To: design team
Subject: kick-off, dancing toy robot with lights

Our customer is an importer that supplies toy chains and picks its range again each season. The chains send back every toy with a stripped drive, and those returns decide whether we stay on the list. They want a battery floor robot for children over three, 200,000 a year.

What it must do on a smooth indoor floor:
- Slide its legs apart by at least 50° each, raise its arms by at least 45°, spin at least one full turn, and stand up again unaided. One round takes no more than 8 s and repeats until it is switched off.
- Play recorded sound and light its eyes, chest and hands in clear blue. A lit propeller turns on its head.
- Run at 4.5 V from household cells, for at least 3 h on an alkaline set.

Limits:
- At rest it fits a display box of 180 mm wide, 90 mm deep and 250 mm high inside.
- Mass with cells is 430 g at most.
- Children will hold the body, the propeller and the limbs while it runs, and will twist the legs by hand in any pose. Nothing may break or overheat. A leg must give way at no more than 10 N at the foot, and a parent must be able to put it right without tools.
- It meets EN 71-1, including the drop test, and EN 62115. The cells are reached only with a tool, and the fastener stays with its cover.
- It has one control, an on-off switch.

We mould and assemble in house, with our own toolroom, spray line and pad printing. Our regular suppliers cover die casting, turned parts, springs, pressings, sewn goods, electronics, motors, wire forms, rubber, plating and packaging.

**Design reasoning**

**Down, round and up again**

The hard part is standing up. With cells I expect about 390 g, or 3.8 N, so each leg carries 1.9 N. I put the hips 26 mm either side of the middle and 58 mm up, with free wheels in the heels 47 mm below them. Well into the split a wheel is 39 mm out from its hip, so a hip needs 1.9 × 39 = 74 N mm. I allow 90 with friction.

The spin needs something to turn on. I hang a rubber-rimmed cone between the legs, 20 mm off the floor when the toy stands. The wheels let it down at about 50° of split. At full split the wheels hang about 5 mm clear and the body can turn.

Does the cone need its own motor? A second one of the same size adds 17 g, to about 407 of the 430 allowed, but it also needs timing against the legs. If the cone simply turns all the time, the floor does the switching. So one motor does the dance. Reversing it at each end of the split would need end switches and would turn the cone backwards on the way up. I use a crank, which always turns one way.

The crank has a throw of 4.5 mm and moves a slider 9 mm. Two racks on the slider turn a hip gear of 9 mm pitch radius, so each leg swings 9/9 = 1 rad, or 57°. Two forks on the same slider push pins on 11.5 mm arm levers: asin(9/11.5) = 51°. Going down opens the legs and raises the arms, so one piece does both.

**One motor, two speeds**

A size 130 motor wound for 6,000 rpm at 6 V runs at about 3,800 rpm on 4.5 V under load. Two stages of 34:10 and a 32:10 crown gear give 37:1, so the cone turns at 103 rpm. Two more such stages and a 35:19 pair give 246:1, so the crank turns at 15 rpm and a round takes 3.9 s. The cone is down for about 85° of crank, or 0.9 s, which is 1.6 turns less slip.

Lifting the toy takes at most about 60 N mm at the crank, 90 with friction. Stalled, the motor draws 0.37 A and gives 0.37 × 9.5 = 3.5 N mm. Through 246:1, at 0.9 for each of five meshes, that is about 510 N mm. It would strip something, so a spring-loaded dog clutch at the crank slips at about 170. The last mesh then sees 170/8.75 = 19 N. On a 5.2 mm face at module 0.5, with a form factor of 0.3, that is 25 MPa. The third compound gear passes on 12 N over 3 mm, or 27 MPa. Acetal teeth bear about 35 MPa for a million loads. The first two pass less toward the crank, and all three are one identical piece.

Worn cells set the last pair. Alkaline cells run on to about 0.9 V each, so 2.7 V. There the motor turns at 2,700 rpm unloaded and loses 1,290 for each N mm. Going up, it gives 0.62 N mm for the crank and about 0.15 for the cone, and keeps 1,710 rpm. Going down, the crank takes only its 30 N mm of friction, and the motor keeps 2,240. A round then takes 4.3 + 3.3 = 7.6 s. A 40:14 pair would spin the body 2.4 turns, but would need nearly 11 s there. Stalled on 2.7 V, the motor still gives about 300 N mm at the crank.

**What a child's hand does**

The clutch can't protect a leg at the crank's dead centres. There the slider's force passes through the crank axis and no torque reaches the dogs. So each hip gear is itself a clip: two sprung jaws on a hub with twelve notches. It should click over at about 300 N mm, well above the 90 of the dance. At the instep, 47 mm from the hip, that is 6.4 N. Pulling the legs back down resets it. The arms have a smaller clip, for about 30 N mm.

A child who presses the body down during the spin, or grips the cone, can stall the dance motor, because the cone has no clutch. The controller reads the motor's current and stops both motors after a second above 0.25 A. Below about 3 V a stall draws less than that, so the threshold must fall with the voltage. The propeller has a flat 300-size motor and a 5:1 gear. Held, it draws 0.15 A, or 0.7 W; how hot it gets in the closed head must be calculated.

**Where the weight sits**

The toy draws about 0.4 A. AAA cells give perhaps 0.8 Ah at that drain, so 2 h. AA cells give about 1.8 Ah, so 4.5 h, and I take three. Lying crosswise in the back they fit a torso 84 mm wide, but their axes are 26 mm behind the spin axis. Both motors and the board go in front to balance the rest. What remains is 69 g × 26 / 390 = 4.6 mm of offset.

Ballast 30 mm in front would have to weigh 60 g, and 450 g breaks the limit. I keep the spin slow instead. With the centre of mass 80 mm up, the load bears 4.6 × (1 + ω²h/g) = 9 mm from the axis at 103 rpm. Fresh cells at 4.8 V can't drive the cone past 4,800/37 = 130 rpm, where it is about 12 mm. The rubber's foot has a radius of 17.5 mm, which the load would reach at about 175 rpm, a little sooner with the spindle's play.

**Shells that close in one direction**

Nearly every axis in the torso runs fore and aft, so I part torso, head, arms and legs into front and rear halves. Gears, limbs and slider then drop in from the front. With left and right halves the gear pins and hip posts would lie across the closing direction, and nothing could drop onto them.

At 200,000 a year all the plastics are injection moulded. The shells are ABS, with walls of 1.8 mm in head and torso and 1.5 in the limbs, and draft on the tall bosses. Visor, chest window, hands and propeller are clear blue polycarbonate. Gears, crank, slider and clips are acetal, which runs on steel pins and ABS posts and springs without cracking. The propeller's gear is nylon. Spindle and crank shaft are headed steel with knurls; contacts and wipers are stamped.

The gear train has its own two-piece case, so it can be run before it goes into the toy. A washer between cone and case carries the toy's weight in the spin, so the gears don't.

**Wires through moving joints**

One board stands in front of the gear case. Ten wires rise through the fixed neck to eyes, speaker, propeller motor and wipers. A pair enters each shoulder with a slack bow. An arm turns 51° in the dance but further by hand, and the bow's length must be checked for that. The propeller turns endlessly, so its lamp strip gets current through two brass slip rings. The chest lamp's leads are about 90 mm long, so they can be plugged in with the front shell lying alongside.

**Putting it together**

Gearbox, limbs and head are built first. The gearbox is screwed into the rear shell with six screws. Legs hang on the shell's posts and arms on the rear shoulder domes, so nothing has to be held. The slider is coupled with the legs down and kept by four washer-head screws. Then come board, head and front shell, closed by nine screws from behind. Three of those lie in the cell bay, so the cells come out before a repair. The door has one captive screw.

**Against the brief**

- Legs 50°: met, 57°. Arms 45°: met, 51°.
- One turn: met by calculation, 1.6 turns less slip; the grip is to be tested.
- Round within 8 s: met by calculation at 4.5 V, 3.9 s. Not shown at 2.7 V, when the cells are down to 0.9 V each: 0.1 V lost in fuse and transistors makes the 7.6 s just over 8. That loss must be settled before the last pair is fixed. The end of a set of cells is to be tested.
- Standing up unaided: 90 N mm needed at the crank against 170 at the clutch; to be tested on weak cells.
- Sound and lights: met, with two eye lamps, one in the chest, one in each hand and a lamp strip in the propeller. White or blue ones dim below about 3 V; when that comes is to be worked out.
- 4.5 V: met. 3 h: about 4.5 h calculated, to be tested.
- Box 180 × 90 × 250: met, 162 × 80 × 220, or 85 deep with the propeller turned.
- 430 g: not shown. My estimate of 390 g leaves only 40; the pieces' masses are to be added up and the toy weighed.
- Leg gives way below 10 N: 6.4 N calculated. The jaws' click torque is to be tested, also after wear. Reset without tools: met.
- Holding without damage: not met yet. The weakest place is the crown gear, whose 1.2 mm wide teeth take about 13 N for the second before cut-off. I estimate 46 MPa, where acetal yields at about 65. Forced backward by hand they take 13/0.9⁴ = 20 N, or 71 MPa, so the cone needs a slip clutch.
- EN 71-1 and EN 62115: drops, finger gaps, sound level and heat are to be tested. Tool access and captive screw: met.
- One control: met.

Another weakness that stays open is backward tipping. The wheels reach only 13.8 mm behind the middle and the centre of mass is already about 5 mm back and 100 mm up, so the toy tips at (13.8 − 5)/100, or about 5°. Wider heels would cure it, at the price of bulkier feet. They must come before release, unless the customer agrees to a level floor, which I have yet to ask.

design.py (build123d, millimetres) builds the pieces and their assembly, and ends with product, the parts list, where each made piece names the folder of its shop programs. Its other words: bodies: what moves as one, the first standing still; joins: how the copies of a body hold; joints: a tree, each at 0 in the pose drawn; flexible: thin and springy; loops: pins that close a linkage; couples: gears, screws, belts and cables; cables: drawn only; order: each copy with the way it comes from, and how far; show: about six seconds of the product at work; along: threaded on before the wire is fixed; yearly: how many are made in a year; spec: the ratings, loads, sizes and flows of such a product; turn: leaves its place by turning; drives: what moves each axis; tools: tool points with their payload. Part 1 of 4:

FILE: design.py
"""Dancing toy robot: one motor splits the legs, lifts the arms and spins the body on a cone; a second one turns the lit propeller."""

import math
from bisect import bisect
from functools import cache
from itertools import accumulate

from build123d import *


FRONT, REAR = -1, 1  # the shells part in the plane y = 0
LEFT, RIGHT = 1, -1  # the robot's own left is +x

# Mouldings
WALL = 1.8  # head and torso
THIN = 1.5  # limbs, gear case, cell bay
DRAFT = 0.6  # bosses, ribs and bores
SHELL_DRAFT = 1.5
SHUT_DRAFT = 3.5  # where the mould's halves slide shut on each other
CORNER, ROOT = THIN / 2, 0.4  # inside radius where walls meet; at the root of a rib or boss
SLOT = 0.5  # of two pegs that locate a piece, the second lies in a hole this much longer than wide
STATIONS = 25  # sections of a lofted hull
PILLOW = ((0, 0), (0, 0.63), (0.33, 0.98), (0.94, 1))  # the curve of a limb's edge: share of its drawing in, and of its depth
LAP = 1.2  # height of the lip in a seam
GROOVE_W, GROOVE_D = 0.7, 0.35  # panel lines
FIT = 0.1  # gap round a trapped piece
RUN = 0.25  # play of a moulded pivot
GRIP, ABS_GRIP = 0.05, 0.03  # interference of a pressed peg or shaft; ABS bears less

# Thread-forming screws: (diameter, length, head, head height)
SCREW = (2.3, 8, 4.4, 1.9)
CASE_SCREW = (2.3, 10, 4.4, 1.9)
SMALL_SCREW = (2, 6, 3.8, 1.65)
PIVOT_SCREW = (2, 12, 3.8, 1.65)
PLATE_SCREW = (2.3, 6, 7, 1.9)  # washer head
CAPTIVE_SCREW, CAPTIVE_NECK = (2, 12, 3.8, 1.65), (1.5, 7)  # the door's; diameter and length of its plain neck
SPIGOT = 0.8  # a boss enters the post that faces it

# Head, about its middle. Rows: (x, half height, half depth, fullness)
HEAD_Z = 159.5
HEAD_END = 53
HEAD_HALF = ((0, 36, 40, 2), (11, 35.4, 39.3, 2), (22, 33.4, 37, 2), (36, 28.3, 31.2, 2), (46, 22.8, 24.1, 2), (HEAD_END, 17.9, 17.9, 2))
HEAD_ROWS = (*((-x, *rest) for x, *rest in HEAD_HALF[:0:-1]), *HEAD_HALF)
VISOR = ((0, -17), (36.7, -7), (37, 11), (27, 19), (22.8, 13.2), (0, 14.4))  # left half; top and bottom are arcs
VISOR_PEGS = ((0, 17.7), (-40.2, 2), (40.2, 2), (0, -20.3))
EYES = ((-17, 0), (17, 0))
EYE_SEAT_Y = -26
BROW = (((0, 21.4), (24.5, 20.9)), ((24.3, 20.7), (34.5, 26.5)))  # panel lines, left half; one that starts on the middle is an arc
CHIN = (((0, -27.2), (20.3, -23.3)), ((17.4, -14), (22.9, -30.8)))
HEAD_SCREWS = ((-28, 23), (28, 23), (-39, -16), (39, -16))
HEAD_MEET = -5  # y where posts and bosses meet
GRILLE = ((0, 1), (5.5, 6), (11, 12))  # radius, holes
GRILLE_HOLE = 1.8
EAR = ((17.9, 48.4), (17.9, 49.4), (16.8, 49.7), (16.6, 54.8), (14.8, 56), (13.4, 60.1), (12.4, 60.7), (0, 61))  # (radius, x)
EAR_SEAM = 0.4  # width of the upright line across its end
EAR_KEY = (2, 0.8)  # width and depth of the notch that keeps it upright
CROWN_W, CROWN_L, CROWN_R, CROWN_PROUD = 44, 42, 5, 0.5
CROWN_FEET, CROWN_FOOT_Z = (10, 19), 24
NECK_A, NECK_B, NECK_GROOVE, NECK_END = 23.5, 18.5, 2, -38.7  # half width, half depth

# Lenses
LENS_PROUD, LENS_FLANGE, LENS_LAP, WINDOW_Y = 0.3, 1.2, 1.6, -30
FACET, FACET_DEPTH = 4.4, 0.45
PEG_D, STAKE_D, STAKE_H = 2, 3.6, 0.8

# Torso, from the floor. Rows: (z, half width, front depth, front fullness, rear depth, rear fullness)
TORSO_TOP, TORSO_BOTTOM = 124.5, 40
TORSO = (
    (TORSO_BOTTOM, 6, 6, 2, 6, 2),
    (41, 12.5, 11.5, 2.1, 11.5, 2.1),
    (44, 20, 18.5, 2.2, 19, 2.3),
    (49, 27.5, 25, 2.3, 26, 2.6),
    (55, 34, 30.5, 2.3, 31.5, 3),
    (59, 39, 34, 2.3, 34.5, 3.3),
    (64, 41.5, 36.5, 2.3, 36.5, 3.6),
    (72, 41.8, 37.5, 2.3, 37.3, 4),
    (92, 41, 37, 2.3, 37.6, 4.3),
    (106, 39.6, 35, 2.3, 37, 4.6),
    (115, 36, 32, 2.4, 36, 5),
    (120.5, 33, 28, 2.4, 34.3, 5),
    (123.3, 30, 24, 2.3, 29.5, 4),
    (TORSO_TOP, 25, 20, 2.1, 21, 2.3),
)
TORSO_ROWS = {FRONT: tuple(r[:4] for r in TORSO), REAR: tuple((*r[:2], *r[4:]) for r in TORSO)}
BACK_BEVEL = ((41, 15), (31.5, 33))  # (x, y) of the facets beside the door
BACK_PANEL = ((37.2, 70), (32.2, 57))  # (y, z) of the facet with the switch
CHEST = ((0, 79.8), (19.5, 81.2), (28.8, 92), (18.7, 109), (0, 109.6))  # left half; top and bottom are arcs
CHEST_PEGS = ((-10, 113), (10, 113), (-28.8, 86.8), (28.8, 86.8))
CHEST_LAMP, CHEST_SEAT_Y = (0, 94), -26.5
DOT_D, DOT_PITCH, DOT_Z, DOT_DEPTH = 5.6, 12.7, 73.2, 0.45
TORSO_LINES = (((0, 120.2), (16.6, 120.4)), ((16.3, 120.2), (16.3, 123)), ((27.5, 93.2), (39.8, 93.6)), ((26, 89.4), (40, 89.8)), ((0, 51.5), (18.3, 58)), ((0, 57.8), (28, 58.8)))
BELLY_X, BELLY_Z = 26.4, (57.8, 58.7, 65.2)  # the bevel under the dots: half width; its foot in the middle and at the sides, and its top
SIDE_SCREW, SIDE_MEET = (34, 67), -8
BAY_SCREW, BAY_MEET = (23.9, 73.8), -12
TOP_SCREW, TOP_MEET = (16.5, 113.2), -10.5  # behind the top cell; the pair clamps the shells round the neck
LEG_SLOT_X, LEG_SLOT_TOP, LEG_NOTCH_Y, LEG_NOTCH_TOP = 12.9, 64.2, 14.4, 73

# Cell bay and door. A cell is IEC LR6 (AA): 14.5 by 50.5 at most
CELL_D, CELL_L, CELL_PITCH, CELL_Y, CELL_Z = 14.3, 50.3, 15, 26, 93.5
BAY_X, BAY_H, BAY_FLOOR, BAY_RIM = 28, 45.4, 18.6, 29.5
DOOR_W, DOOR_BOTTOM, DOOR_TOP, DOOR_R, DOOR_PLAY = 60, 69, 118.4, 3, 0.35
DOOR_TAB_X, DOOR_TAB_W = 13.5, 6
DOOR_SCREW, DOOR_EAR_W, DOOR_EAR_Y = (-13.5, 65.3), 7.6, 32.3
DOOR_BOSS_Y = 19.8
DOOR_LINES = (((0, 101.5), (19, 101.7)), ((18.8, 101.5), (25, 115)), ((0, 80.2), (17, 80)), ((16.8, 80.2), (21, 71.5)))
LATCH_X, LATCH_EDGE = (9, 18), 61.2
LATCH = ((33, 69.6), (29.7, 69.6), (29.7, 68.85), (24.6, 68.7), (23.8, 67.9), (23.8, 64), (24.6, 63.1), (31.1, 60.45), (31.6, 60.45), (31.7, 61.4), (34.6, 61.5), (34.6, 62.6), (30.5, 62.7), (25.4, 64.4), (25, 64.8), (25, 67.1), (25.4, 67.5), (33, 67.7))  # (y, z)
SWITCH_Z, SWITCH_SEAT, SWITCH_WINDOW = 62, 31, (10, 5.8)
CONTACT_T, CONTACT_H, CONTACT_MARGIN = 0.3, 10, 0.55
CONTACT_Y = BAY_FLOOR + 0.8  # the contacts stand on pads, clear of the floor's rounded corner
DIMPLE_D, DIMPLE_H = 2, 0.9  # its top; it meets a cell's 1 mm pip before the shoulder meets the lips, or centres a spring
TAG_W, TAG_L, TAG_OFFSET = 3.2, 6.3, 4.5
TAG_HOLE = ((TAG_OFFSET, TAG_W / 2 - TAG_L), 1)  # place and diameter
CELL_SPRING_D, CELL_SPRING_WIRE, CELL_SPRING_FREE = 4.8, 0.45, 8.2
CELL_SPRING_L = 2 * (BAY_X - CONTACT_T) - DIMPLE_H - CELL_L

# Shoulder and arm, about the shoulder's axis. Outlines: (x, z, corner, how far the next edge draws in at full depth)
SHOULDER = (39, 116)
DOME_R, DOME_AIM, DOME_FLARE, DOME_WALL = 9.7, 18, 12, 1.3
DOME_BASE, DOME_BASE_AIM, DOME_PEG, DOME_TAB_Y = 7, 30, 10.5, (9.2, 10.4)
SHOULDER_PIN, SHOULDER_MEET = 5, -2.2  # the pivot, and the y where its two parts meet
ARM_DISC_R, ARM_DISC_T = 9.9, 2.5
ARM_AIM = -38
UPPER_ARM, UPPER_ARM_DEPTH = ((11.7, 6.3, 1.5, 4.2), (26, -12.6, 8, 3), (15, -27.7, 5.5, 3.8), (2.7, -12.5, 1.5, 1), (9.3, -5.2, 4, 1)), 8.5
FOREARM, FOREARM_DEPTH = ((28.6, -8.7, 3.5, 4.5), (35.6, -24, 5, 4.5), (36.6, -34.7, 1.5, 1), (25, -41.2, 4, 3), (17.3, -34.5, 4, 3.5), (13, -25.7, 2.5, 2.5)), 10
ARM_PANELS, PANEL_DEPTH = (((12, -3), (18.7, -11.8), (14.3, -18.6), (7.6, -11.6)), ((27.6, -18.9), (30.9, -28.8), (30.8, -32.4), (25.9, -35.7), (19.6, -27.3))), 0.3  # sunk into upper arm and forearm
ARM_SCREWS = ((14, -12), (26, -28))
ELBOW = ((17, -16.5), (23.5, -22))  # the passage between the two
ARM_WIRE_AIM = 162
WRIST, WRIST_AIM = (31.2, -37.7), 29.3
ARM_LEVER, ARM_LEVER_AIM, ARM_PIN = 11.5, 180, 3
NOTCHES, NOTCH_SPAN = 12, 7  # round the hub of an arm or leg; half the angle that each takes
ARM_HUB_R, ARM_NOTCH = 4.1, 0.4  # the notch's depth
CLIP_Y, CLIP_JAW, CLIP_NOSE_AIM, CLIP_PRESS = (-2.6, -5), 1.4, 120, 0.2

# Hand, about the wrist, which points to +z
PALM, PALM_DEPTH = ((5, -0.2, 0.8, 1.5), (7.2, -6, 2.5, 1.8), (6.4, -12.8, 1, 1), (-3.2, -12.8, 1.5, 1.2), (-6.2, -4, 1.5, 1.2), (-4.9, -0.2, 0.8, 0.2)), 7.8
FINGERS, FINGERS_DEPTH = ((4.8, -10, 0.8, 1.2), (3.7, -17.1, 2, 1.2), (-7.4, -22.3, 2, 0.8), (-9.3, -17.2, 1.5, 0.8), (-2.4, -11.8, 1, 0.5), (-1.5, -8, 0.8, 0.3)), 7
THUMB, THUMB_DEPTH = ((-4.4, -0.8, 0.8, 0.3), (-1.5, -5.5, 0.8, 0.7), (-8.4, -13, 1.2, 0.7), (-11, -10.8, 1.2, 0.7)), 2.2
FINGER_PITCH, FINGER_GAP, KNUCKLE = 3.6, 1, -13.2
CUFF, CUFF_FLANGE, CUFF_Z = (7.2, 11.6), (8.1, 13.2), (1.95, 3)
HAND_LAMP_Z, HAND_HOLLOW_Z = -1.5, -10.5

# Hip and leg, about the hip's axis
HIP = (26, 58)
HIP_R, HIP_DEPTH = 12.5, 20
LEG_HUB, LEG_HUB_DEPTH = ((-8.5, -19.5, 2, 0.5), (10.2, -15, 2, 0.5), (8.5, -6, 2, 0.5), (5, 5, 3, 0.5), (-4, 10, 4, 0.5), (-11.3, 4, 4, 0.5)), 6
THIGH, THIGH_DEPTH = ((-11.8, -14.2, 0.8, 0.6), (1, -13.6, 3, 0.6), (7.2, -11.8, 2.5, 0.6), (11.9, -7.6, 0.8, 2.5), (15.8, -12, 1.5, 3.6), (15.6, -20.7, 1, 0.5), (-7.6, -26.9, 2, 3.5)), 14.5
KNEE, KNEE_DEPTH = ((-7.2, -22, 0.8, 0.3), (13.2, -16.2, 0.8, 5.5), (16, -28.2, 0.8, 0.3), (-4.3, -34.6, 0.8, 3.2)), 13
SHIN, SHIN_DEPTH, SHIN_TAPER = ((-6.4, -29.9, 1.2, 0.6), (17, -22.9, 1.5, 9), (29, -37.6, 2, 4), (20, -57.3, 2, 0.4), (-5.6, -57.3, 12, 2.5)), 12.7, -0.095
SHOE, SHOE_DEPTH = ((6, -57.4, 0.8, 0.4), (41.9, -55.9, 1, 17), (39.4, -42.2, 6, 9), (24, -35.6, 3, 5), (6, -35.5, 0.8, 0.3)), 17
ANKLE, ANKLE_R, ANKLE_Y, BUTTON_R = (15, -43.8), 8.5, (15.2, 17.6), 4.2
INSTEP = ((30.5, -36.2), (23.3, -41), (12.3, -53), (9, -58.5))  # where shin and shoe meet: top, notch, heel, sole
SHOE_AIM = -42  # the shoe slides on from there
LEG_SCREWS = ((10.8, -15.5), (-3.5, -20.5))
LEG_PEG, HIP_BORE, HIP_MEET = (13, -30.5), 7.8, -12
HIP_HUB_R, HIP_NOTCH = 5.5, 0.45
SOLE_TONGUE_X, CEMENT = (6.5, 12.5), 0.04
WHEEL, WHEEL_R, WHEEL_Y, WHEEL_RIBS, WHEEL_SLOT_TOP = (4.4, -47), 11, (9.3, 13.8), 60, -39
AXLE_D, AXLE_L = 2, 32

# Cone: (radius, z)
CONE = ((7, 38.6), (12.9, 31.7), (17.6, 24.3))
CONE_RIM_R, CONE_RIM_Z, CONE_Z = 18.2, 21.3, 20

# Propeller, about its parting plane, pulled along z
PROP_Z = 205.5
HUB_R, HUB_TOP, HUB_BOTTOM = 11.3, 14, -4.5
PIP_R, PIP_H = 3.2, 0.5  # on top of the dome
WING_BLEND, WING_BLEND_W = ((9.8, 6.2), (12.2, 3.2), (17, 2.1)), 12.4  # (radius, z) of the sweep from the dome into the wings
WING, WING_UP, WING_DOWN, WING_TAPER = ((6, -7.5, 0.8, 2), (42.3, -5.5, 4.5, 2), (42.3, 5.5, 4.5, 2), (6, 7.5, 0.8, 0.2)), 2.2, 4, -0.048
PROP_WALL = 1.1
TAIL_W, TAIL_Y, TAILPLANE_W, TAILPLANE_Z = 9, (-19, -12), 15.5, (4.5, 8)
NOSE_R, NOSE_Y = 3.6, 17
STEM_D = 8
STEM_SOCKET, STEM_SLOT, STEM_BARB = (3.8, 4.8), 1.6, 0.5
WING_STUDS = (28.5, 37)
STRIP_L, STRIP_W, STRIP_R, STRIP_T, STRIP_Z, STRIP_HOLE, STRIP_PAD_X = 69, 6, 1, 0.8, -0.9, 1.7, 1.5

# Gears
MODULE, PINION, LAST_PINION, COMPOUND, CROWN_TEETH, CRANK_TEETH, ROTOR_TEETH = 0.5, 10, 19, 34, 32, 35, 50
SHIFT = 0.25  # pinions plus, wheels minus
CROWN_TIP, CROWN_ROOT, CROWN_BACKLASH = 2.2, 3.4, 0.08  # below the pinion's axis; on each flank
WHEEL_FACE, PINION_FACE, MOTOR_PINION_FACE, GEAR_WEB = 2, 3.6, 4.5, 1.4
LAST_FACES = (3, 6)  # wheel and pinion of the last gear, which bear the clutch's full torque
GEAR_PIN_D, GEAR_PIN_L, GEAR_BORE, GEAR_PIN_SEAT = 2, 16, 2.12, 2.16  # the pins are pressed into the rear half of the case, and slip into seats in the front
SHAFT_D, SHAFT_BORE = 3, 3.15
HIP_MODULE, HIP_TEETH, SECTOR_TEETH, SECTOR_AIM, SECTOR_FACE = 1, 18, 7, 160, 7
SECTOR_JAW, SECTOR_GAP, SECTOR_NOSE_AIM, SECTOR_PRESS = 1.5, 1.3, 165, 0.15
SECTOR_Y = LEG_HUB_DEPTH + SECTOR_FACE  # how far gear and hub stand before the seam

# Gearbox: each axis lies at an angle from the one before it
STAGE = MODULE * (PINION + COMPOUND) / 2
GEAR_2_Z, GEAR_1_AIM, MOTOR_AIM, GEAR_3_AIM, GEAR_4_AIM = 76, 150, 158, 40, 68
GEAR_Y, GEAR_STEP = 14.2, 2.6  # rear face of the first wheel; each next one lies a step further forward
CASE = ((5.5, 46), (5.5, 55), (11.6, 59), (11.6, 70.7), (17, 72), (22.4, 80), (24.1, 98), (9, 112), (-9, 112), (-16, 97.8), (-25, 97.8), (-29.4, 93.4), (-29.4, 78.3), (-24.5, 73.4), (-11.6, 70.9), (-11.6, 59), (-5.5, 55), (-5.5, 46))
CASE_Y = {REAR: 16.3, FRONT: -11.2}
CASE_EAR_T, CASE_R = 1.6, 1.5  # the inside radius of the outline's corners
CASE_SCREWS = (((9, 51), (3, 51)), ((-9, 51), (-3, 51)), ((26.6, 86), (19, 86)), ((22.8, 105.6), (18, 100.5)), ((0, 115.5), (0, 109)), ((-22, 101.5), (-21, 95)))  # each with the root of its ear
CLOSING_SCREWS = (((27.2, 93.6), (20, 93.6)), ((-29.2, 99), (-24.5, 95)))  # they keep the case shut when it is out of the torso
NOSE_D, NOSE_Z, BEARING_Z = 7, 39.6, (63, 66)
MOTOR_Y = 5.5  # the can's rear
SPINDLE_Z, SPINDLE_NECK, SPINDLE_HEAD, CROWN_WEB_Z = 30, 3.3, 4.8, 72
SPINDLE_STOP_Z, SPINDLE_LIFT = 74.05, 0.2  # a flat in the case stops the head before the crown's teeth can bottom
CRANK_THROW, CRANK_PIN, CRANK_R, CRANK_JOURNAL, CRANK_Y = 4.5, 4, 7.5, 13.2, -2.6
CRANK_FACE, CRANK_WEB, DOGS, DOG_H, DOG_R = 5.2, 2, 8, 0.6, (4.4, 7.2)
CRANK_SHAFT_Y, CRANK_COLLAR = (-9, 16), 6.4
CLUTCH_SPRING_D, CLUTCH_SPRING_L, CLUTCH_SPRING_FREE, CLUTCH_WIRE = 6.2, 8, 11.5, 0.7
PLATE_Y, PLATE_SPINE, PLATE_BOTTOM, PLATE_SHOULDER, PLATE_X = (-11.4, -13.4), 9.9, 57.6, (105, 108.5), 24
GUIDES, GUIDE_D = ((-5.5, 62), (5.5, 62), (-5.5, 87), (5.5, 87)), 4.4
RACK_X, RACK_TEETH, RACK_Y = 13.2, 5, -6.6
FORK_Y, FORK_TIP, FORK_PRONG = (-7.6, -5.3), 33, 1.6
BOARD_AT, BOARD_W, BOARD_H, BOARD_R, BOARD_T, BOARD_Y = (6, 85), 30, 42, 1.5, 1.2, -18.4
BOARD_SCREWS, BOARD_HOLE = ((14.5, 76.5), (17.5, 92.5)), 2.2
SOCKETS = {"cells": (9.8, -0.5), "motor": (-11.6, -15.5), "head": (4.5, 17.6), "hands": (-8.5, 17.6), "chest": (-11.5, 2.5)}  # on the board

# Propeller drive, about the head's middle
DECK_Z, DECK_W, DECK_Y, DECK_R, DECK_RIM = (11.5, 13), 47, (-26, 17), 7, (1.1, 2)
ROTOR_Z, ROTOR_TOP, ROTOR_PIN_Z, ROTOR_PIN_L = 16, 44.6, 12.7, 10
RINGS, RING_L, RING_WALL = ((10, 19), (9, 23)), 3, 0.5  # (outside diameter, z)
JOURNAL_D, SLEEVE_Z, STEM_Z = 7.5, (26.3, 30), 30.5
CARRIER_SCREWS = ((-10.5, 13), (10.5, 13), (-16.5, -15.5), (16.5, -15.5))  # the front pair flanks the motor
WIPER_T, WIPER_X, WIPER_REACH, WIPER_W, WIPER_PRESS = 0.25, 18.5, 20.5, 2, 0.5
WIPER_FOOT, WIPER_FOOT_L, WIPER_HOLE, WIPER_BEND, WIPER_RISE = 6, 9.6, 2.2, 0.5, 1.5
WIPER_PEG, WIPER_PEG_X = 1.4, 3.3  # two pegs aim the blade, and take the screw's torque
SPEAKER_Y = 33.5

# Bought parts, to their makers' sizes
MOTOR_D, MOTOR_FLATS, MOTOR_BODY, MOTOR_SHAFT_L, MOTOR_BOSS, MOTOR_TAIL = 20.1, 15.1, 25, 10, (6.15, 1.7), (10, 2.3)  # size 130
FLAT_MOTOR_D, FLAT_MOTOR_BODY, FLAT_MOTOR_SHAFT_L, FLAT_MOTOR_BOSS, FLAT_MOTOR_HOLES = 24.4, 12.3, 8, (6, 1.2), 17  # size 300
MOTOR_SHAFT_D = 2
SPEAKER_D, SPEAKER_H, SPEAKER_RIM, SPEAKER_RIM_H = 28, 5, 2, 0.6
SPEAKER_TRAY, SPEAKER_FLOOR, SPEAKER_CUP, SPEAKER_VENT = 2.6, 22, 13.5, 2.2  # the basket's depth; diameters of its floor, the magnet and the vents
SWITCH_L, SWITCH_W, SWITCH_H, SWITCH_TRAVEL, SWITCH_PITCH = 12.7, 6.9, 8, 4, 4.7
SWITCH_LEVER = (4, 3, 4)  # along its travel, across, and how far it stands out
LAMP, SMALL_LAMP = (5, 8.6), (3, 5.2)  # diameter, height


# ---------------------------------------------------------------- shapes that the pieces are built from


def slope(degrees):
    return math.tan(math.radians(degrees))


def polar(radius, degrees, about=(0, 0)):
    return about[0] + radius * math.cos(math.radians(degrees)), about[1] + radius * math.sin(math.radians(degrees))


def inset(points, by):
    """The polygon with each edge moved inward; by is one size, or one for each edge."""
    count = len(points)
    by = by if isinstance(by, list) else [by] * count
    turn = math.copysign(1, sum(a[0] * b[1] - b[0] * a[1] for a, b in zip(points, (*points[1:], points[0]))))
    lines = []
    for a, b, move in zip(points, (*points[1:], points[0]), by):
        long = math.dist(a[:2], b[:2])
        nx, nz = -turn * (b[1] - a[1]) / long, turn * (b[0] - a[0]) / long
        lines.append((nx, nz, nx * a[0] + nz * a[1] + move))
    return [((c * e - b * f) / (a * e - b * d), (a * f - c * d) / (a * e - b * d)) for (a, b, c), (d, e, f) in zip((lines[-1], *lines), lines)]


def fore(u, v, w):
    """Outlines of pieces that are pulled along y are drawn in x and z."""
    return Vector(u, w, v)


def upright(u, v, w):
    return Vector(u, v, w)


def across(u, v, w):
    return Vector(w, u, v)


def prism(points, start, end, draft=DRAFT, frame=fore):
    """A polygon drawn at start and narrowing toward end."""
    ends = ((points, start), (inset(points, abs(end - start) * slope(draft)), end))
    return Solid.make_loft([Wire.make_polygon([frame(*p[:2], w) for p in outline]) for outline, w in ends], ruled=True)


def oblong(u0, u1, v0, v1):
    return ((u0, v0), (u1, v0), (u1, v1), (u0, v1))


def bar(a, b, width):
    """The outline of a strip from a to b."""
    du, dv = ((q - p) * width / 2 / math.dist(a, b) for p, q in zip(a, b))
    return ((a[0] + dv, a[1] - du), (b[0] + dv, b[1] - du), (b[0] - dv, b[1] + du), (a[0] - dv, a[1] + du))


def pin(at, d, start, end, draft=DRAFT, frame=fore):
    """A round boss or hole of diameter d at start, narrowing toward end (widening, if the draft is negative)."""
    base = Plane(frame(*at, start), z_dir=frame(0, 0, end - start))
    if not draft:
        return Solid.make_cylinder(d / 2, abs(end - start), base)
    return Solid.make_cone(d / 2, d / 2 - abs(end - start) * slope(draft), abs(end - start), base)


def turned(profile, axis=Axis.Z):
    """A profile of (radius, height) turned about an axis."""
    return Plane(axis.position, z_dir=axis.direction) * Solid.revolve(Face(Wire.make_polygon([(r, 0, h) for r, h in profile])), 360, Axis.Z)


def rounded_box(width, length, radius, start, end, draft=DRAFT, frame=fore, at=(0, 0)):
    plane = Plane(frame(*at, start), x_dir=(1, 0, 0), z_dir=frame(0, 0, end - start))
    with BuildSketch() as outline:
        RectangleRounded(width, length, radius)
    return plane * Solid.extrude_taper(outline.face(), (0, 0, abs(end - start)), draft)


def roots(part, plane):
    """The edges round the bosses and ribs that stand free on a flat face."""
    return [edge for face in part.faces().filter_by(plane) if abs(plane.to_local_coords(face.center()).Z) < 0.01 for wire in face.inner_wires() for edge in wire.edges()]


def pillow(outline, depth, side, wall=0.0, taper=(0, 0), frame=fore, past=0.4):
    """Half of a cushion-shaped body: the outline lies in the parting, and each edge draws in toward the full depth.
    taper: how the depth grows along the outline's two axes. With wall: the room inside, which reaches past the parting."""
    lengths = [math.dist(a[:2], b[:2]) for a, b in zip(outline, (*outline[1:], outline[0]))]
    low, sections = -past * bool(wall), []
    for drawn, rise in PILLOW:
        moves = [wall + slope(SHELL_DRAFT) * depth * rise + max(row[3] - 0.8 * max(wall, 0), 0) * drawn for row in outline]
        points = [frame(u, v, side * (low + (depth + taper[0] * u + taper[1] * v - wall - low) * rise)) for u, v in inset(outline, moves)]
        corners = [(p + (points[i - 1] - p) * (outline[i][2] / lengths[i - 1]), p, p + (points[(i + 1) % len(points)] - p) * (outline[i][2] / lengths[i])) for i, p in enumerate(points)]
        sections.append([span for a, b in zip(corners, (*corners[1:], corners[0])) for span in (a, (a[2], b[0]))])
    ends = [Face(Wire([Edge.make_bezier(*span) for span in section])) for section in (sections[0], sections[-1])]
    return Solid(Shell([*ends, *(Face.make_bezier_surface([list(span) for span in patch]) for patch in zip(*sections))])).fix()


@cache
def stations(rows, wall=0.0, count=STATIONS):
    """Rows at even steps on curves through the given ones that never overshoot; with wall, those of the surface that far inside."""
    steps = [math.hypot(b[0] - a[0], max(abs(b[1] - a[1]), abs(b[2] - a[2]))) for a, b in zip(rows, rows[1:])]
    rates = [[(v - u) / h for u, v in zip(a, b)] for a, b, h in zip(rows, rows[1:], steps)]
    slopes = [rates[0], *([2 * p * q / (p + q) if p * q > 0 else 0 for p, q in zip(a, b)] for a, b in zip(rates, rates[1:])), rates[-1]]
    run, even = [0, *accumulate(steps)], []
    for i in range(count):
        k = min(bisect(run, run[-1] * i / (count - 1)), len(steps)) - 1
        t, h = (run[-1] * i / (count - 1) - run[k]) / steps[k], steps[k]
        even.append([(1 + 2 * t) * (1 - t) ** 2 * a + t * (1 - t) ** 2 * h * p + t * t * (3 - 2 * t) * b + t * t * (t - 1) * h * q for a, b, p, q in zip(rows[k], rows[k + 1], slopes[k], slopes[k + 1])])
    out = []
    for i, (s, a, b, n) in enumerate(even):
        before, after = even[max(i - 1, 0)], even[min(i + 1, count - 1)]
        da, db = ((after[j] - before[j]) / (after[0] - before[0]) for j in (1, 2))
        along = wall * (da + db) / math.hypot(2, da + db)
        out.append((s + along, a - wall * math.hypot(1, da) + da * along, b - wall * math.hypot(1, db) + db * along, n))
    return out


def depth_at(rows, s, aside, wall=0.0):
    """How far from the parting a hull's surface lies."""
    even = stations(rows, wall)
    k = min(max(bisect([r[0] for r in even], s), 1), len(even) - 1)
    _, a, b, n = (p + (q - p) * (s - even[k - 1][0]) / (even[k][0] - even[k - 1][0]) for p, q in zip(even[k - 1], even[k]))
    share = 1
    for _ in range(5):
        share = max(1 - (abs(aside) / (a - slope(SHELL_DRAFT) * b * share)) ** n, 0.01) ** (1 / n)
    return b * share


@cache
def hull(rows, side, wall=0.0, past=0.0, lying=False):
    """Half of a smooth body lofted along z (along x, if lying) through rows of (place, half width, depth, fullness)."""
    sections = []
    for i, (s, a, b, n) in enumerate(stations(rows, wall)):
        tilt = slope(DRAFT + 0.1) * (2 * i / (STATIONS - 1) - 1) ** 9  # the end faces have draft
        place = (lambda u, w: Vector(s - tilt * w, side * w, u)) if lying else (lambda u, w: Vector(u, side * w, s - tilt * w))
        lean, fine = slope(SHELL_DRAFT) * b, []
        for k in range(401):
            cos, rise = math.cos(k * math.pi / 400), math.sin(k * math.pi / 400) ** (2 / n) if 0 < k < 400 else 0
            fine.append(place((a - lean * rise) * math.copysign(abs(cos) ** (2 / n), cos), b * rise))
        if past:
            fine = [place(a + slope(SHELL_DRAFT) * past, -past), *fine, place(-a - slope(SHELL_DRAFT) * past, -past)]
        run = [0, *accumulate((q - p).length for p, q in zip(fine, fine[1:]))]
        spots = [(bisect(run, at := run[-1] * k / 14) - 1, at) for k in range(1, 14)]
        points = [fine[0], *(fine[i] + (fine[i + 1] - fine[i]) * ((at - run[i]) / (run[i + 1] - run[i])) for i, at in spots), fine[-1]]
        ways = [(place(-lean, way * b) - place(0, 0)).normalized() * (run[-1] / 14) for way in (1, -1)]
        sections.append(Wire([Edge.make_spline(points, ways, parameters=list(range(15)), scale=False), Edge.make_line(fine[-1], fine[0])]))
    return Solid.make_loft(sections)


# ---------------------------------------------------------------- the skin; with wall, the surface that far inside it


def head_skin(side, wall=0.0, past=0.0):
    return hull(HEAD_ROWS, side, wall, past, lying=True)


def oval(a, b, levels):
    """An upright oval of half axes a and b, lofted through (z, how far it draws in)."""
    return Solid.make_loft([Wire([Edge.make_ellipse(a - less, b - less, Plane.XY.offset(z))]) for z, less in levels], ruled=True)


def hip_barrel(hand, side, wall=0.0, past=0.0):
    """The bulge of the torso round a hip."""
    r, depth, edge = HIP_R - wall, HIP_DEPTH - wall, 7 - wall
    top = r - slope(SHELL_DRAFT) * (depth - edge)
    with BuildPart() as barrel:
        with BuildSketch(Plane.XY):
            with BuildLine():
                Polyline((top - edge, side * depth), (0, side * depth), (0, -side * past), (r, -side * past), (top, side * (depth - edge)))
                RadiusArc((top, side * (depth - edge)), (top - edge, side * depth), -side * (edge + 0.2))
            make_face()
        revolve(axis=Axis.Y)
    return Pos(hand * HIP[0], 0, HIP[1]) * Rot(0, -90, 0) * barrel.part


def beyond_line(a, b, wall):
    """The outline of what lies to the right of the line from a to b, once that is moved left by wall."""
    du, dv = ((q - p) / math.dist(a, b) for p, q in zip(a, b))
    return [(a[0] + du * along + dv * out, a[1] + dv * along - du * out) for along, out in ((-40, -wall), (60, -wall), (60, 20), (-40, 20))]


@cache
def torso_skin(side, wall=0.0, past=0.0):
    with BuildPart() as skin:
        add(hull(TORSO_ROWS[side], side, wall, past))
        if side == REAR:
            add([prism([(hand * x, y) for x, y in beyond_line(*BACK_BEVEL, wall)], 30, 130, 0, upright) for hand in (LEFT, RIGHT)], mode=Mode.SUBTRACT)
            add(prism(beyond_line(*BACK_PANEL[::-1], wall), -50, 50, 0, across), mode=Mode.SUBTRACT)
        add([hip_barrel(hand, side, wall, past) for hand in (LEFT, RIGHT)])
    return skin.part


@cache
def dome_skin(wall=0.0, base=DOME_BASE):
    """The left shoulder dome about the shoulder's axis: a ball that flares into the torso."""
    r, length = DOME_R - wall, 2 * DOME_BASE
    root = polar(r, 90 - DOME_FLARE)
    with BuildPart() as dome:
        with BuildSketch(Plane.XZ.rotated((0, -DOME_AIM, 0))) as profile:
            with BuildLine():
                RadiusArc((r, 0), root, -r)
                Polyline(root, (-length, root[1] + (length + root[0]) * slope(DOME_FLARE)), (-length, 0), (r, 0))
            make_face()
        revolve(profile.sketch, Axis((0, 0, 0), fore(*polar(1, DOME_AIM), 0)))
        split(bisect_by=Plane(fore(*polar(-base, DOME_BASE_AIM), 0), z_dir=fore(*polar(1, DOME_BASE_AIM), 0)))
    return dome.part


@cache
def arm_skin(side, wall=0.0):
    """The bodies of the left arm: shoulder disc, stalk, upper arm, elbow and forearm."""
    thin, low = min(wall, 0.8 * wall), -0.4 * side * bool(wall)
    disc = pin((0, 0), 2 * (ARM_DISC_R - thin), low, side * (ARM_DISC_T - thin), SHELL_DRAFT)
    stalk = prism(bar(polar(5, ARM_AIM), polar(16, ARM_AIM), 10 - 2 * thin), low, side * (ARM_DISC_T - thin), SHELL_DRAFT)
    elbow = prism(bar(*ELBOW, 9 - 2 * wall), low, side * (5 - wall), SHELL_DRAFT)
    return [disc, stalk, pillow(UPPER_ARM, UPPER_ARM_DEPTH, side, wall), elbow, pillow(FOREARM, FOREARM_DEPTH, side, wall)]


@cache
def leg_skin(side, wall=0.0):
    """The bodies of the left leg: hub, thigh, knee and shin."""
    return [pillow(LEG_HUB, LEG_HUB_DEPTH, side, wall), pillow(THIGH, THIGH_DEPTH, side, wall), pillow(KNEE, KNEE_DEPTH, side, wall), pillow(SHIN, SHIN_DEPTH, side, wall, (0, SHIN_TAPER))]


def hub_skin(side, wall=0.0):
    """The propeller's dome (side 1) or the bowl beneath it (side -1)."""
    r, high, low = HUB_R - wall, (HUB_TOP if side > 0 else -HUB_BOTTOM) - wall, -0.4 * bool(wall)
    with BuildPart() as hub:
        with BuildSketch(Plane.YZ):
            with BuildLine():
                if side > 0:
                    Bezier((r, low), (r - 0.3, 0.62 * high), (0.62 * r, high), (0, high))
                    Polyline((0, high), (0, low), (r, low))
                else:
                    Bezier((r, -low), (r - 0.1, -0.8 * high), (r - 0.6, -high), (r - 2.5, -high))
                    Polyline((r - 2.5, -high), (0, -high), (0, -low), (r, -low))
            make_face()
        revolve(axis=Axis.Z)
    return hub.part


def propeller_skin(side, wall=0.0):
    """The bodies of a propeller half: hub, wings, nose and tail."""
    wing = pillow(WING, WING_UP, side, wall, frame=upright) if side > 0 else pillow(WING, WING_DOWN, side, wall, (WING_TAPER, 0), upright)
    nose = pillow(((-NOSE_R, 6, 0.5, 0.2), (NOSE_R, 6, 0.5, 2.2), (NOSE_R - 0.4, NOSE_Y, 2.8, 3), (0.4 - NOSE_R, NOSE_Y, 2.8, 2.2)), 6.5 if side > 0 else 2.6, side, wall, frame=upright)
    half, edge = TAIL_W / 2, 0.1 if side > 0 else 2.5
    tail = pillow(((-half, TAIL_Y[0], 2, edge), (half, TAIL_Y[0], 2, edge), (half, -6, 0.5, 0.2), (-half, -6, 0.5, edge)), TAILPLANE_Z[1] - 0.6 if side > 0 else 3.9, side, wall, frame=upright)
    return [hub_skin(side, wall), wing, Rot(0, 0, 180) * wing, nose, tail]


def joined(bodies):
    with BuildPart() as whole:
        add(list(bodies))
    return whole.part


def trimmed(features, skin, side, frame=fore):
    """Bosses and ribs, drawn over-long, cut off where they reach the surface skin (inside the wall)."""
    with BuildPart() as outside:
        add(prism(oblong(-99, 99, -99, 199), side * 0.3, side * 99, 0, frame))
        add(skin, mode=Mode.SUBTRACT)
    with BuildPart() as inside:
        add(list(features))
        add(outside.part, mode=Mode.SUBTRACT)
    return inside.part


def seam(skin, depth):
    """The outline of a skin in the parting, drawn out to the front: the lip of the rear shell, or the rebate for it."""
    return [Solid.extrude(face, (0, -depth, 0)) for face in skin.faces().filter_by(Plane.XZ) if abs(face.center().Y) < 0.01]


def panel_lines(lines, floor, side):
    """Grooves down to the surface floor."""
    with BuildPart() as grooves:
        with BuildSketch(Plane.XZ.offset(-2 * side)):
            with BuildLine():
                for a, b in lines:
                    if a[0]:
                        Line(a, b)
                        Line((-a[0], a[1]), (-b[0], b[1]))
                    else:
                        ThreePointArc((-b[0], b[1]), a, b)
            trace(line_width=GROOVE_W)
        extrude(amount=-45 * side)
        add(floor, mode=Mode.SUBTRACT)
    return grooves.part


# ---------------------------------------------------------------- screw posts; the screw comes from the side "outer"


def seat(meet, way=1):
    """Where the screw's head bears."""
    return meet + way * (SPIGOT + 1.4)


def post(at, screw, meet, outer, frame=fore):
    return pin(at, screw[2] + 2.8, meet, outer, -DRAFT, frame)


def well(at, screw, meet, outer, frame=fore, grow=0.0):
    way = math.copysign(1, outer - meet)
    return pin(at, screw[2] + 0.4 + 2 * grow, seat(meet, way) - way * grow, outer, -DRAFT, frame)


def post_holes(at, screw, meet, outer, frame=fore):
    way = math.copysign(1, outer - meet)
    return [well(at, screw, meet, outer, frame), pin(at, screw[0] + 0.25, meet, meet + 3 * way, 0, frame), pin(at, 2 * screw[0] + 0.2, meet - way, meet + way * SPIGOT, 0, frame)]


def boss(at, screw, top, outer, frame=fore):
    return pin(at, 2 * screw[0], top, outer, -DRAFT, frame)


def stud(d, tip, root, lead=0.4):
    """A pivot along y with a lead-in at its tip; it widens toward its root."""
    long = abs(root - tip)
    return turned(((0, 0), (d / 2 - lead, 0), (d / 2, lead), (d / 2 + (long - lead) * slope(DRAFT), long), (0, long)), Axis((0, tip, 0), (0, root - tip, 0)))


def pilot(at, screw, top, bottom, frame=fore):
    """The pilot hole of a thread-forming screw, with its lead-in."""
    r, deep = 0.4 * screw[0], abs(bottom - top)
    return turned(((0, -0.1), (r + 0.4, -0.1), (r, 0.3), (r - deep * slope(DRAFT), deep), (0, deep)), Axis(frame(*at, top), frame(0, 0, bottom - top)))


# ---------------------------------------------------------------- lenses


def window(half, grow=0.0):
    """An opening toward the front, from the left half of its outline."""
    top, outlines = len(half) - 1, []
    for y in (-5, -50):
        points = [fore(x, z, y) for x, z in inset((*half, *((-x, z) for x, z in half[-2:0:-1])), (WINDOW_Y - y) * slope(1) - grow)]
        edges = [Edge.make_three_point_arc(points[k - 1], points[k], points[k + 1]) if k in (0, top) else Edge.make_line(points[k], points[k + 1]) for k in range(len(points) - 1) if k != top - 1]
        outlines.append(Wire(edges))
    return Solid.make_loft(outlines, ruled=True)


def facets(half, depth):
    """The room behind a lens, roofed with small triangles; depth(x, z, wall) gives the skin."""
    rise, columns, low = FACET * math.sin(math.pi / 3), math.ceil(max(x for x, _ in half) / FACET) + 1, half[0][1] - 1
    rows = range(math.ceil((max(z for _, z in half) - low) / rise) + 1)

    def corner(i, j):
        x, z = (i + j % 2 / 2) * FACET, low + j * rise
        return fore(x, z, -depth(x, z, WALL - LENS_PROUD) + FACET_DEPTH * (0.6 - 1.8 * ((i + 2 * (j % 2)) % 3 == 0)))

    grid = [[corner(i, j) for i in range(-columns, columns + 1)] for j in rows]
    faces = []
    for j in rows[:-1]:
        a, b = (grid[j + 1], grid[j]) if j % 2 else (grid[j], grid[j + 1])
        faces += [corners for i in range(2 * columns) for corners in ((a[i], a[i + 1], b[i]), (a[i + 1], b[i + 1], b[i]))]
    rim = grid[0][:-1] + [row[-1] for row in grid[:-1]] + grid[-1][:0:-1] + [row[0] for row in grid[:0:-1]]
    foot = [Vector(p.X, 1, p.Z) for p in rim]
    faces += [(rim[k - 1], rim[k], foot[k], foot[k - 1]) for k in range(len(rim))] + [foot]
    return Solid(Shell([Face(Wire.make_polygon(corners)) for corners in faces])).fix()


def head_depth(x, z, wall):
    return depth_at(HEAD_ROWS, x, z, wall)


def chest_depth(x, z, wall):
    return depth_at(TORSO_ROWS[FRONT], z, x, wall)


def head_front_skin(wall):
    return head_skin(FRONT, wall)


def chest_skin(wall):
    return hull(TORSO_ROWS[FRONT], FRONT, wall)


def lug_y(at, depth):
    """The flat of a lens's lug, on which the peg is staked."""
    return 1.6 - round(depth(*at, WALL + LENS_FLANGE), 1)


def stakes(pegs, depth, staked):
    """The pegs that hold a lens: as staked, or as moulded."""
    out, tail = [], STAKE_H * (STAKE_D / PEG_D) ** 2
    for at in pegs:
        y = lug_y(at, depth)
        out += [pin(at, PEG_D, y, -45, -DRAFT), pin(at, STAKE_D, y, y + STAKE_H, 0)] if staked else [pin(at, PEG_D - 2 * tail * slope(DRAFT), y + tail, -45, -DRAFT)]
    return out


def lens(half, skin, depth, pegs, lamps, lamp_y, bosses=()):
    with BuildPart() as face:
        add(skin(-LENS_PROUD))
        add(window(half, -FIT), mode=Mode.INTERSECT)
    with BuildPart() as hollow:
        add(facets(half, depth))
        add(window(half, -LENS_LAP), mode=Mode.INTERSECT)
    with BuildPart() as flange:
        add(window(half, LENS_LAP))
        add(skin(WALL + LENS_FLANGE), mode=Mode.SUBTRACT)
        add([pin(at, 2.4 * PEG_D, lug_y(at, depth), -45, -DRAFT) for at in pegs])
        add(skin(WALL + 0.02), mode=Mode.INTERSECT)
        add([*(pin(at, PEG_D + 0.2, -5, -45, 0) for at in pegs), *(pin(at, 2 * SCREW[0] + 1, -5, -45, -DRAFT) for at in bosses)], mode=Mode.SUBTRACT)
    with BuildPart() as sockets:  # the lamps are glued in
        add([pin(at, LAMP[0] + 2.4, lamp_y, -45, -DRAFT) for at in lamps])
        add([pin(at, LAMP[0] + 0.18, lamp_y + 0.5, -45) for at in lamps], mode=Mode.SUBTRACT)
        add(skin(0.4), mode=Mode.INTERSECT)
    with BuildPart() as whole:
        add(face.part)
        add(skin(WALL + 0.6), mode=Mode.SUBTRACT)
        add(flange.part)
        add(hollow.part, mode=Mode.SUBTRACT)
        add(sockets.part)
    return whole.part


def make_visor():
    return lens(VISOR, head_front_skin, head_depth, VISOR_PEGS, EYES, EYE_SEAT_Y, HEAD_SCREWS[:2])


def make_chest_window():
    return lens(CHEST, chest_skin, chest_depth, CHEST_PEGS, (CHEST_LAMP,), CHEST_SEAT_Y, top_screws())


# ---------------------------------------------------------------- head


def crown_plan(grow=0.0, low=18):
    """The crown's outline, which narrows a little away from the seam."""
    x, y = CROWN_W / 2 + grow, CROWN_L / 2 + grow
    end = x - y * slope(1)
    with BuildPart() as plan:
        with BuildSketch(Plane.XY.offset(low)) as outline:
            Polygon((x, 0), (end, y), (-end, y), (-x, 0), (-end, -y), (end, -y), align=None)
            fillet([corner for corner in outline.vertices() if abs(corner.Y) > 1], CROWN_R + grow)
        extrude(amount=60 - low, taper=DRAFT)
    return plan.part


def neck_bore(grow=0.0):
    return oval(NECK_A + grow, NECK_B + grow, ((NECK_END - 1, NECK_GROOVE + THIN), (-26, NECK_GROOVE + THIN)))


def ear_seats(grow=0.0):
    """The bores in the ends of the head, with the groove for the ear's flange."""
    (flange, x0), (_, x1), (barrel, x2) = EAR[:3]
    profile = ((0, x0 - 3), (barrel - 0.6 + grow, x0 - 3), (barrel - 0.6 + grow, x0 - 0.3), (flange + FIT, x0 - 0.05), (flange + FIT, x1 + FIT), (barrel + FIT + grow, x2 + FIT), (barrel + FIT + grow, 80), (0, 80))
    return [turned(profile, Axis((0, 0, 0), (hand, 0, 0))) for hand in (LEFT, RIGHT)]


def head_shell(side, features):
    top = TORSO_TOP - HEAD_Z
    neck = oval(NECK_A, NECK_B, ((NECK_END, NECK_GROOVE + THIN + 0.4), (NECK_END + 0.14, 0.5), (top - WALL - 0.55, 0.5), (top - WALL - 0.27, NECK_GROOVE), (top, NECK_GROOVE), (top + 0.2, 0), (-24, 0)))
    ear_rib = ((15, EAR[0][1] - 1.2), (26, EAR[0][1] - 2), (26, EAR[1][1]), (15, EAR[1][1]))
    with BuildPart() as ribs:  # behind the ears' flanges and under the crown's feet
        add([turned(ear_rib, Axis((0, 0, 0), (hand, 0, 0))) for hand in (LEFT, RIGHT)])
        split(bisect_by=Plane.XZ, keep=Keep.TOP if side == FRONT else Keep.BOTTOM)
        add(head_skin(side, WALL * 0.7), mode=Mode.INTERSECT)
    shelves = [prism(oblong(x - 0.75, x + 0.75, CROWN_FOOT_Z - 4, CROWN_FOOT_Z + 0.06), side * (CROWN_FEET[1] + 14), side * (CROWN_FEET[1] - 2)) for x in (-CROWN_FEET[0], CROWN_FEET[0])]
    with BuildPart() as collar:
        add(neck)
        split(bisect_by=Plane.XZ, keep=Keep.TOP if side == FRONT else Keep.BOTTOM)
    with BuildPart() as shell:
        add([head_skin(side), collar.part])
        if side == REAR:
            add(seam(head_skin(FRONT, WALL / 2), LAP))
        add(head_skin(side, WALL, 0.4 + LAP * (side == REAR)), mode=Mode.SUBTRACT)
        add([ribs.part, trimmed([*shelves, *features], head_skin(side, WALL / 2), side)])
        if side == FRONT:
            add(seam(head_skin(FRONT, WALL / 2 - FIT), LAP + FIT), mode=Mode.SUBTRACT)
        add([neck_bore(), crown_plan(FIT, CROWN_FOOT_Z + 1), *ear_seats()], mode=Mode.SUBTRACT)
        add(panel_lines(BROW + CHIN * (side == FRONT), head_skin(side, GROOVE_D), side), mode=Mode.SUBTRACT)
    return shell.part


def make_head_front(staked=True):
    top = HEAD_MEET + SPIGOT
    with BuildPart() as front:
        add(head_shell(FRONT, [*(boss(at, SCREW, top, -45) for at in HEAD_SCREWS), *stakes(VISOR_PEGS, head_depth, staked)]))
        add([window(VISOR), *(pilot(at, SCREW, top, 2 - head_depth(*at, WALL)) for at in HEAD_SCREWS)], mode=Mode.SUBTRACT)
    return front.part


def make_head_rear():
    r = SPEAKER_D / 2
    speaker_seat = turned(((r + 1.3, SPEAKER_Y - 2.5), (r + 1.5, 45), (r - 1.7, 45), (r - 1.5, SPEAKER_Y), (r + FIT, SPEAKER_Y), (r + 0.2, SPEAKER_Y - 2.5)), Axis.Y)
    with BuildPart() as rear:
        add(head_shell(REAR, [speaker_seat, *(post(at, SCREW, HEAD_MEET, 45) for at in HEAD_SCREWS)]))
        add([hole for at in HEAD_SCREWS for hole in post_holes(at, SCREW, HEAD_MEET, 45)], mode=Mode.SUBTRACT)
        add([pin(polar(radius, 90 + 360 * k / count), GRILLE_HOLE, SPEAKER_Y, 45, 0) for radius, count in GRILLE for k in range(count)], mode=Mode.SUBTRACT)
        add([prism(oblong(hand * (EAR[0][1] - 0.4), hand * (EAR[1][1] + 0.4), -EAR_KEY[0] / 2, EAR_KEY[0] / 2), EAR[0][0] + 0.5, EAR[0][0] - EAR_KEY[1] + FIT) for hand in (LEFT, RIGHT)])  # keys for the ears
    return rear.part


def make_ear_cap():
    inner = [(r, x) for r, x in inset(((0, 0), (EAR[2][0] + 0.8, 0), *EAR[3:]), [0, *[THIN] * (len(EAR) - 3), 0])][2:]
    with BuildPart() as cap:
        with BuildSketch(Plane.XZ):
            Polygon(*EAR, *inner[::-1], (inner[0][0] + 0.15, EAR[0][1]), align=None)
        revolve(axis=Axis.Z)
        add(prism(oblong(-20, 20, -EAR_SEAM / 2, EAR_SEAM / 2), EAR[-2][1] - 0.2, EAR[-1][1] + 1, -SHELL_DRAFT, upright), mode=Mode.SUBTRACT)
        add(prism(oblong(-EAR_KEY[0] / 2 - FIT, EAR_KEY[0] / 2 + FIT, EAR[0][0] - EAR_KEY[1], 20), EAR[0][1], EAR[2][1], -DRAFT, upright), mode=Mode.SUBTRACT)
    return cap.part


def head_top(wall, grow):
    """The top of the head, that far inside the skin and within the crown's outline."""
    with BuildPart() as top:
        add([head_skin(FRONT, wall), head_skin(REAR, wall)])
        add(crown_plan(grow, 18 + grow), mode=Mode.INTERSECT)
    return top.part

def make_crown():
    with BuildPart() as below:  # the sleeve for the propeller's gear, four posts for the carrier and four feet
        add(pin((0, 0), JOURNAL_D + 3.4, SLEEVE_Z[0], 45, -DRAFT, upright))
        add([boss(at, SMALL_SCREW, DECK_Z[1], 45, upright) for at in CARRIER_SCREWS])
        add([pin((x * CROWN_FEET[0], y * CROWN_FEET[1]), 3, CROWN_FOOT_Z, 45, -DRAFT, upright) for x in (-1, 1) for y in (-1, 1)])
        add([pilot(at, SMALL_SCREW, DECK_Z[1], DECK_Z[1] + 16, upright) for at in CARRIER_SCREWS], mode=Mode.SUBTRACT)
        add(joined([head_skin(FRONT, 0.5), head_skin(REAR, 0.5)]), mode=Mode.INTERSECT)
    with BuildPart() as crown:
        add([head_top(-CROWN_PROUD, -0.05), head_top(WALL + 0.05, LENS_LAP)])
        add(head_top(WALL + LENS_FLANGE, 2 * LENS_LAP).fuse(prism(oblong(-30, 30, -30, 30), 0, 22, 0, upright)), mode=Mode.SUBTRACT)
        add(head_top(THIN - CROWN_PROUD, -THIN), mode=Mode.SUBTRACT)
        add(below.part)
        add([bore(JOURNAL_D + RUN, SLEEVE_Z[0], SLEEVE_Z[1]), pin((0, 0), STEM_D + 0.7, SLEEVE_Z[1], 45, -DRAFT, upright)], mode=Mode.SUBTRACT)
    return crown.part


# ---------------------------------------------------------------- torso


def on_side(hand, shape):
    """A shape drawn for the left side, or its mirror image for the right."""
    return shape if hand == LEFT else shape.mirror(Plane.YZ)


def dome_peg(hand):
    x, z = polar(-DOME_PEG, DOME_BASE_AIM, SHOULDER)
    return hand * x, z


def torso_openings(grow=0.0):
    """Where neck, domes, legs and spindle leave the torso."""
    hub, turn = LEG_HUB_DEPTH + 0.4 + grow, HIP_R + 0.1 - grow
    x, top = LEG_SLOT_X - grow, LEG_NOTCH_TOP + grow
    with BuildPart() as notch:  # the thigh swings round the barrel, and its corner enters the side
        add(prism(((x, 28), (60, 28), (60, top), (36.7, top), (HIP[0] - 0.3, HIP[1] - 5.5), (x, HIP[1] - 5.5)), 0, LEG_NOTCH_Y + grow, SHUT_DRAFT))
        add(pin(HIP, 2 * turn, -1, 20, 0), mode=Mode.SUBTRACT)
        add(prism(oblong(x + 0.1, 59, 29, LEG_SLOT_TOP + grow), 0, hub, SHUT_DRAFT))
        mirror(about=Plane.XZ)
    left = [notch.part, Pos(fore(*SHOULDER, 0)) * dome_skin(-FIT - grow, DOME_BASE + FIT + grow)]
    neck = oval(NECK_A + FIT + grow, NECK_B + FIT + grow, ((TORSO_TOP - 3, NECK_GROOVE), (TORSO_TOP + 30, NECK_GROOVE)))
    return [neck, pin((0, 0), NOSE_D + 2 * (FIT + grow), 10, TORSO_BOTTOM + 3, 0, upright), *(on_side(hand, body) for hand in (LEFT, RIGHT) for body in left)]


def top_screws():
    return [(hand * TOP_SCREW[0], TOP_SCREW[1]) for hand in (LEFT, RIGHT)]


def torso_screws():
    """The seven screws from shell to shell: (place, y where post and boss meet)."""
    return [*(((hand * x, z), meet) for hand in (LEFT, RIGHT) for (x, z), meet in ((HIP, HIP_MEET), (SIDE_SCREW, SIDE_MEET), (TOP_SCREW, TOP_MEET))), (BAY_SCREW, BAY_MEET)]


def post_end(at, bay):
    """A post in the rear shell ends at bay if it lies under the cells, else beyond the skin."""
    return bay if at[1] > DOOR_BOTTOM else 45


def torso_shell(side, features):
    pegs = [body for hand in (LEFT, RIGHT) for body in (pin(dome_peg(hand), 1.8 * PEG_D, side * DOME_TAB_Y[1], side * 45, -DRAFT), pin(dome_peg(hand), PEG_D, side * (DOME_TAB_Y[1] + 1), side * (DOME_TAB_Y[0] - 0.4), 0))]
    with BuildPart() as shell:
        add(torso_skin(side))
        if side == REAR:
            add(seam(torso_skin(FRONT, WALL / 2), LAP))
        add(torso_skin(side, WALL, 0.4 + LAP * (side == REAR)), mode=Mode.SUBTRACT)
        if side == FRONT:
            add(seam(torso_skin(FRONT, WALL / 2 - FIT), LAP + FIT), mode=Mode.SUBTRACT)
        add(torso_openings(), mode=Mode.SUBTRACT)
        add(trimmed([*pegs, *features], torso_skin(side, WALL / 2), side))
    return shell.part


def belly_bevel(grow=0.0):
    """What a straight bevel takes off the belly, between the chest and the waist's line."""
    middle, side, top = BELLY_Z
    sections = []
    for low, high, out in ((middle, side, -0.2), (top, top, 0.3)):
        row = [((BELLY_X + grow) * k / 4, low + (high - low) * (k / 4) ** 2) for k in range(-4, 5)]
        face, clear = (Edge.make_spline([fore(x, z, -chest_depth(x, z, 0) - out - more) for x, z in row]) for more in (-grow, 4))
        sections.append(Wire([face, Edge.make_line(face @ 1, clear @ 1), clear, Edge.make_line(clear @ 0, face @ 0)]))
    return Solid.make_loft(sections, ruled=True)


def make_torso_front(staked=True):
    reach = HIP_HUB_R + SECTOR_JAW
    keepers = [prism(oblong(hand * HIP[0] - 0.6, hand * HIP[0] + 0.6, HIP[1] - reach, HIP[1] + reach), -SECTOR_Y - 0.45, -45, -DRAFT) for hand in (LEFT, RIGHT)]  # ribs that keep the hip gears on their hubs
    with BuildPart() as dots:
        add([pin(((k - 1.5) * DOT_PITCH, DOT_Z), DOT_D, -20, -45, 0) for k in range(4)])
        add(chest_skin(DOT_DEPTH), mode=Mode.SUBTRACT)
    with BuildPart() as front:
        add(torso_shell(FRONT, [*(boss(at, SCREW, meet + SPIGOT, -45) for at, meet in torso_screws()), *keepers, *stakes(CHEST_PEGS, chest_depth, staked)]))
        add([window(CHEST), *(pilot(at, SCREW, meet + SPIGOT, 1.5 - chest_depth(*at, WALL)) for at, meet in torso_screws())], mode=Mode.SUBTRACT)
        add([panel_lines(TORSO_LINES, chest_skin(GROOVE_D), FRONT), dots.part], mode=Mode.SUBTRACT)
        add(belly_bevel(), mode=Mode.SUBTRACT)
    return front.part


def door_plan(grow, start, end=45):
    return rounded_box(DOOR_W + 2 * grow, DOOR_TOP - DOOR_BOTTOM + 2 * grow, max(DOOR_R + grow, 1), start, end, -DRAFT if grow > 0 else DRAFT, at=(0, (DOOR_TOP + DOOR_BOTTOM) / 2))


def cell_bay(grow=0.0):
    with BuildPart() as bay:
        add(prism(oblong(-BAY_X - grow, BAY_X + grow, CELL_Z - BAY_H / 2 - grow, CELL_Z + BAY_H / 2 + grow), BAY_FLOOR - grow, BAY_RIM + 0.5, -DRAFT))
        fillet(bay.edges() - bay.edges().group_by(Axis.Y)[-1], CORNER + grow)
    return bay.part


def back_hollows(grow=0.0):
    """The recess for the door, the cell bay and the seat for the door's ear; with grow, the walls round them."""
    x, z = DOOR_SCREW
    return [
        door_plan(DOOR_PLAY + grow, BAY_RIM - grow),
        cell_bay(grow),
        prism(oblong(x - DOOR_EAR_W / 2 - 0.2 - grow, x + DOOR_EAR_W / 2 + 0.2 + grow, z - 3.4 - grow, DOOR_BOTTOM + 1), DOOR_EAR_Y - grow, 45, -DRAFT),
    ]


def door_slots(grow=0.0):
    """The slots for the door's two tabs."""
    return [prism(oblong(x - DOOR_TAB_W / 2 - 0.3 - grow, x + DOOR_TAB_W / 2 + 0.3 + grow, DOOR_TOP - 0.6 - grow, DOOR_TOP + 2.2 + grow), BAY_RIM - 3, BAY_RIM + 1.5 + grow, SHELL_DRAFT) for x in (-DOOR_TAB_X, DOOR_TAB_X)]


def switch_window(grow=0.0):
    x, z = (size / 2 + grow for size in SWITCH_WINDOW)
    return prism(oblong(-x, x, SWITCH_Z - z, SWITCH_Z + z), SWITCH_SEAT - 0.1 + 2 * grow, 45, -SHELL_DRAFT)
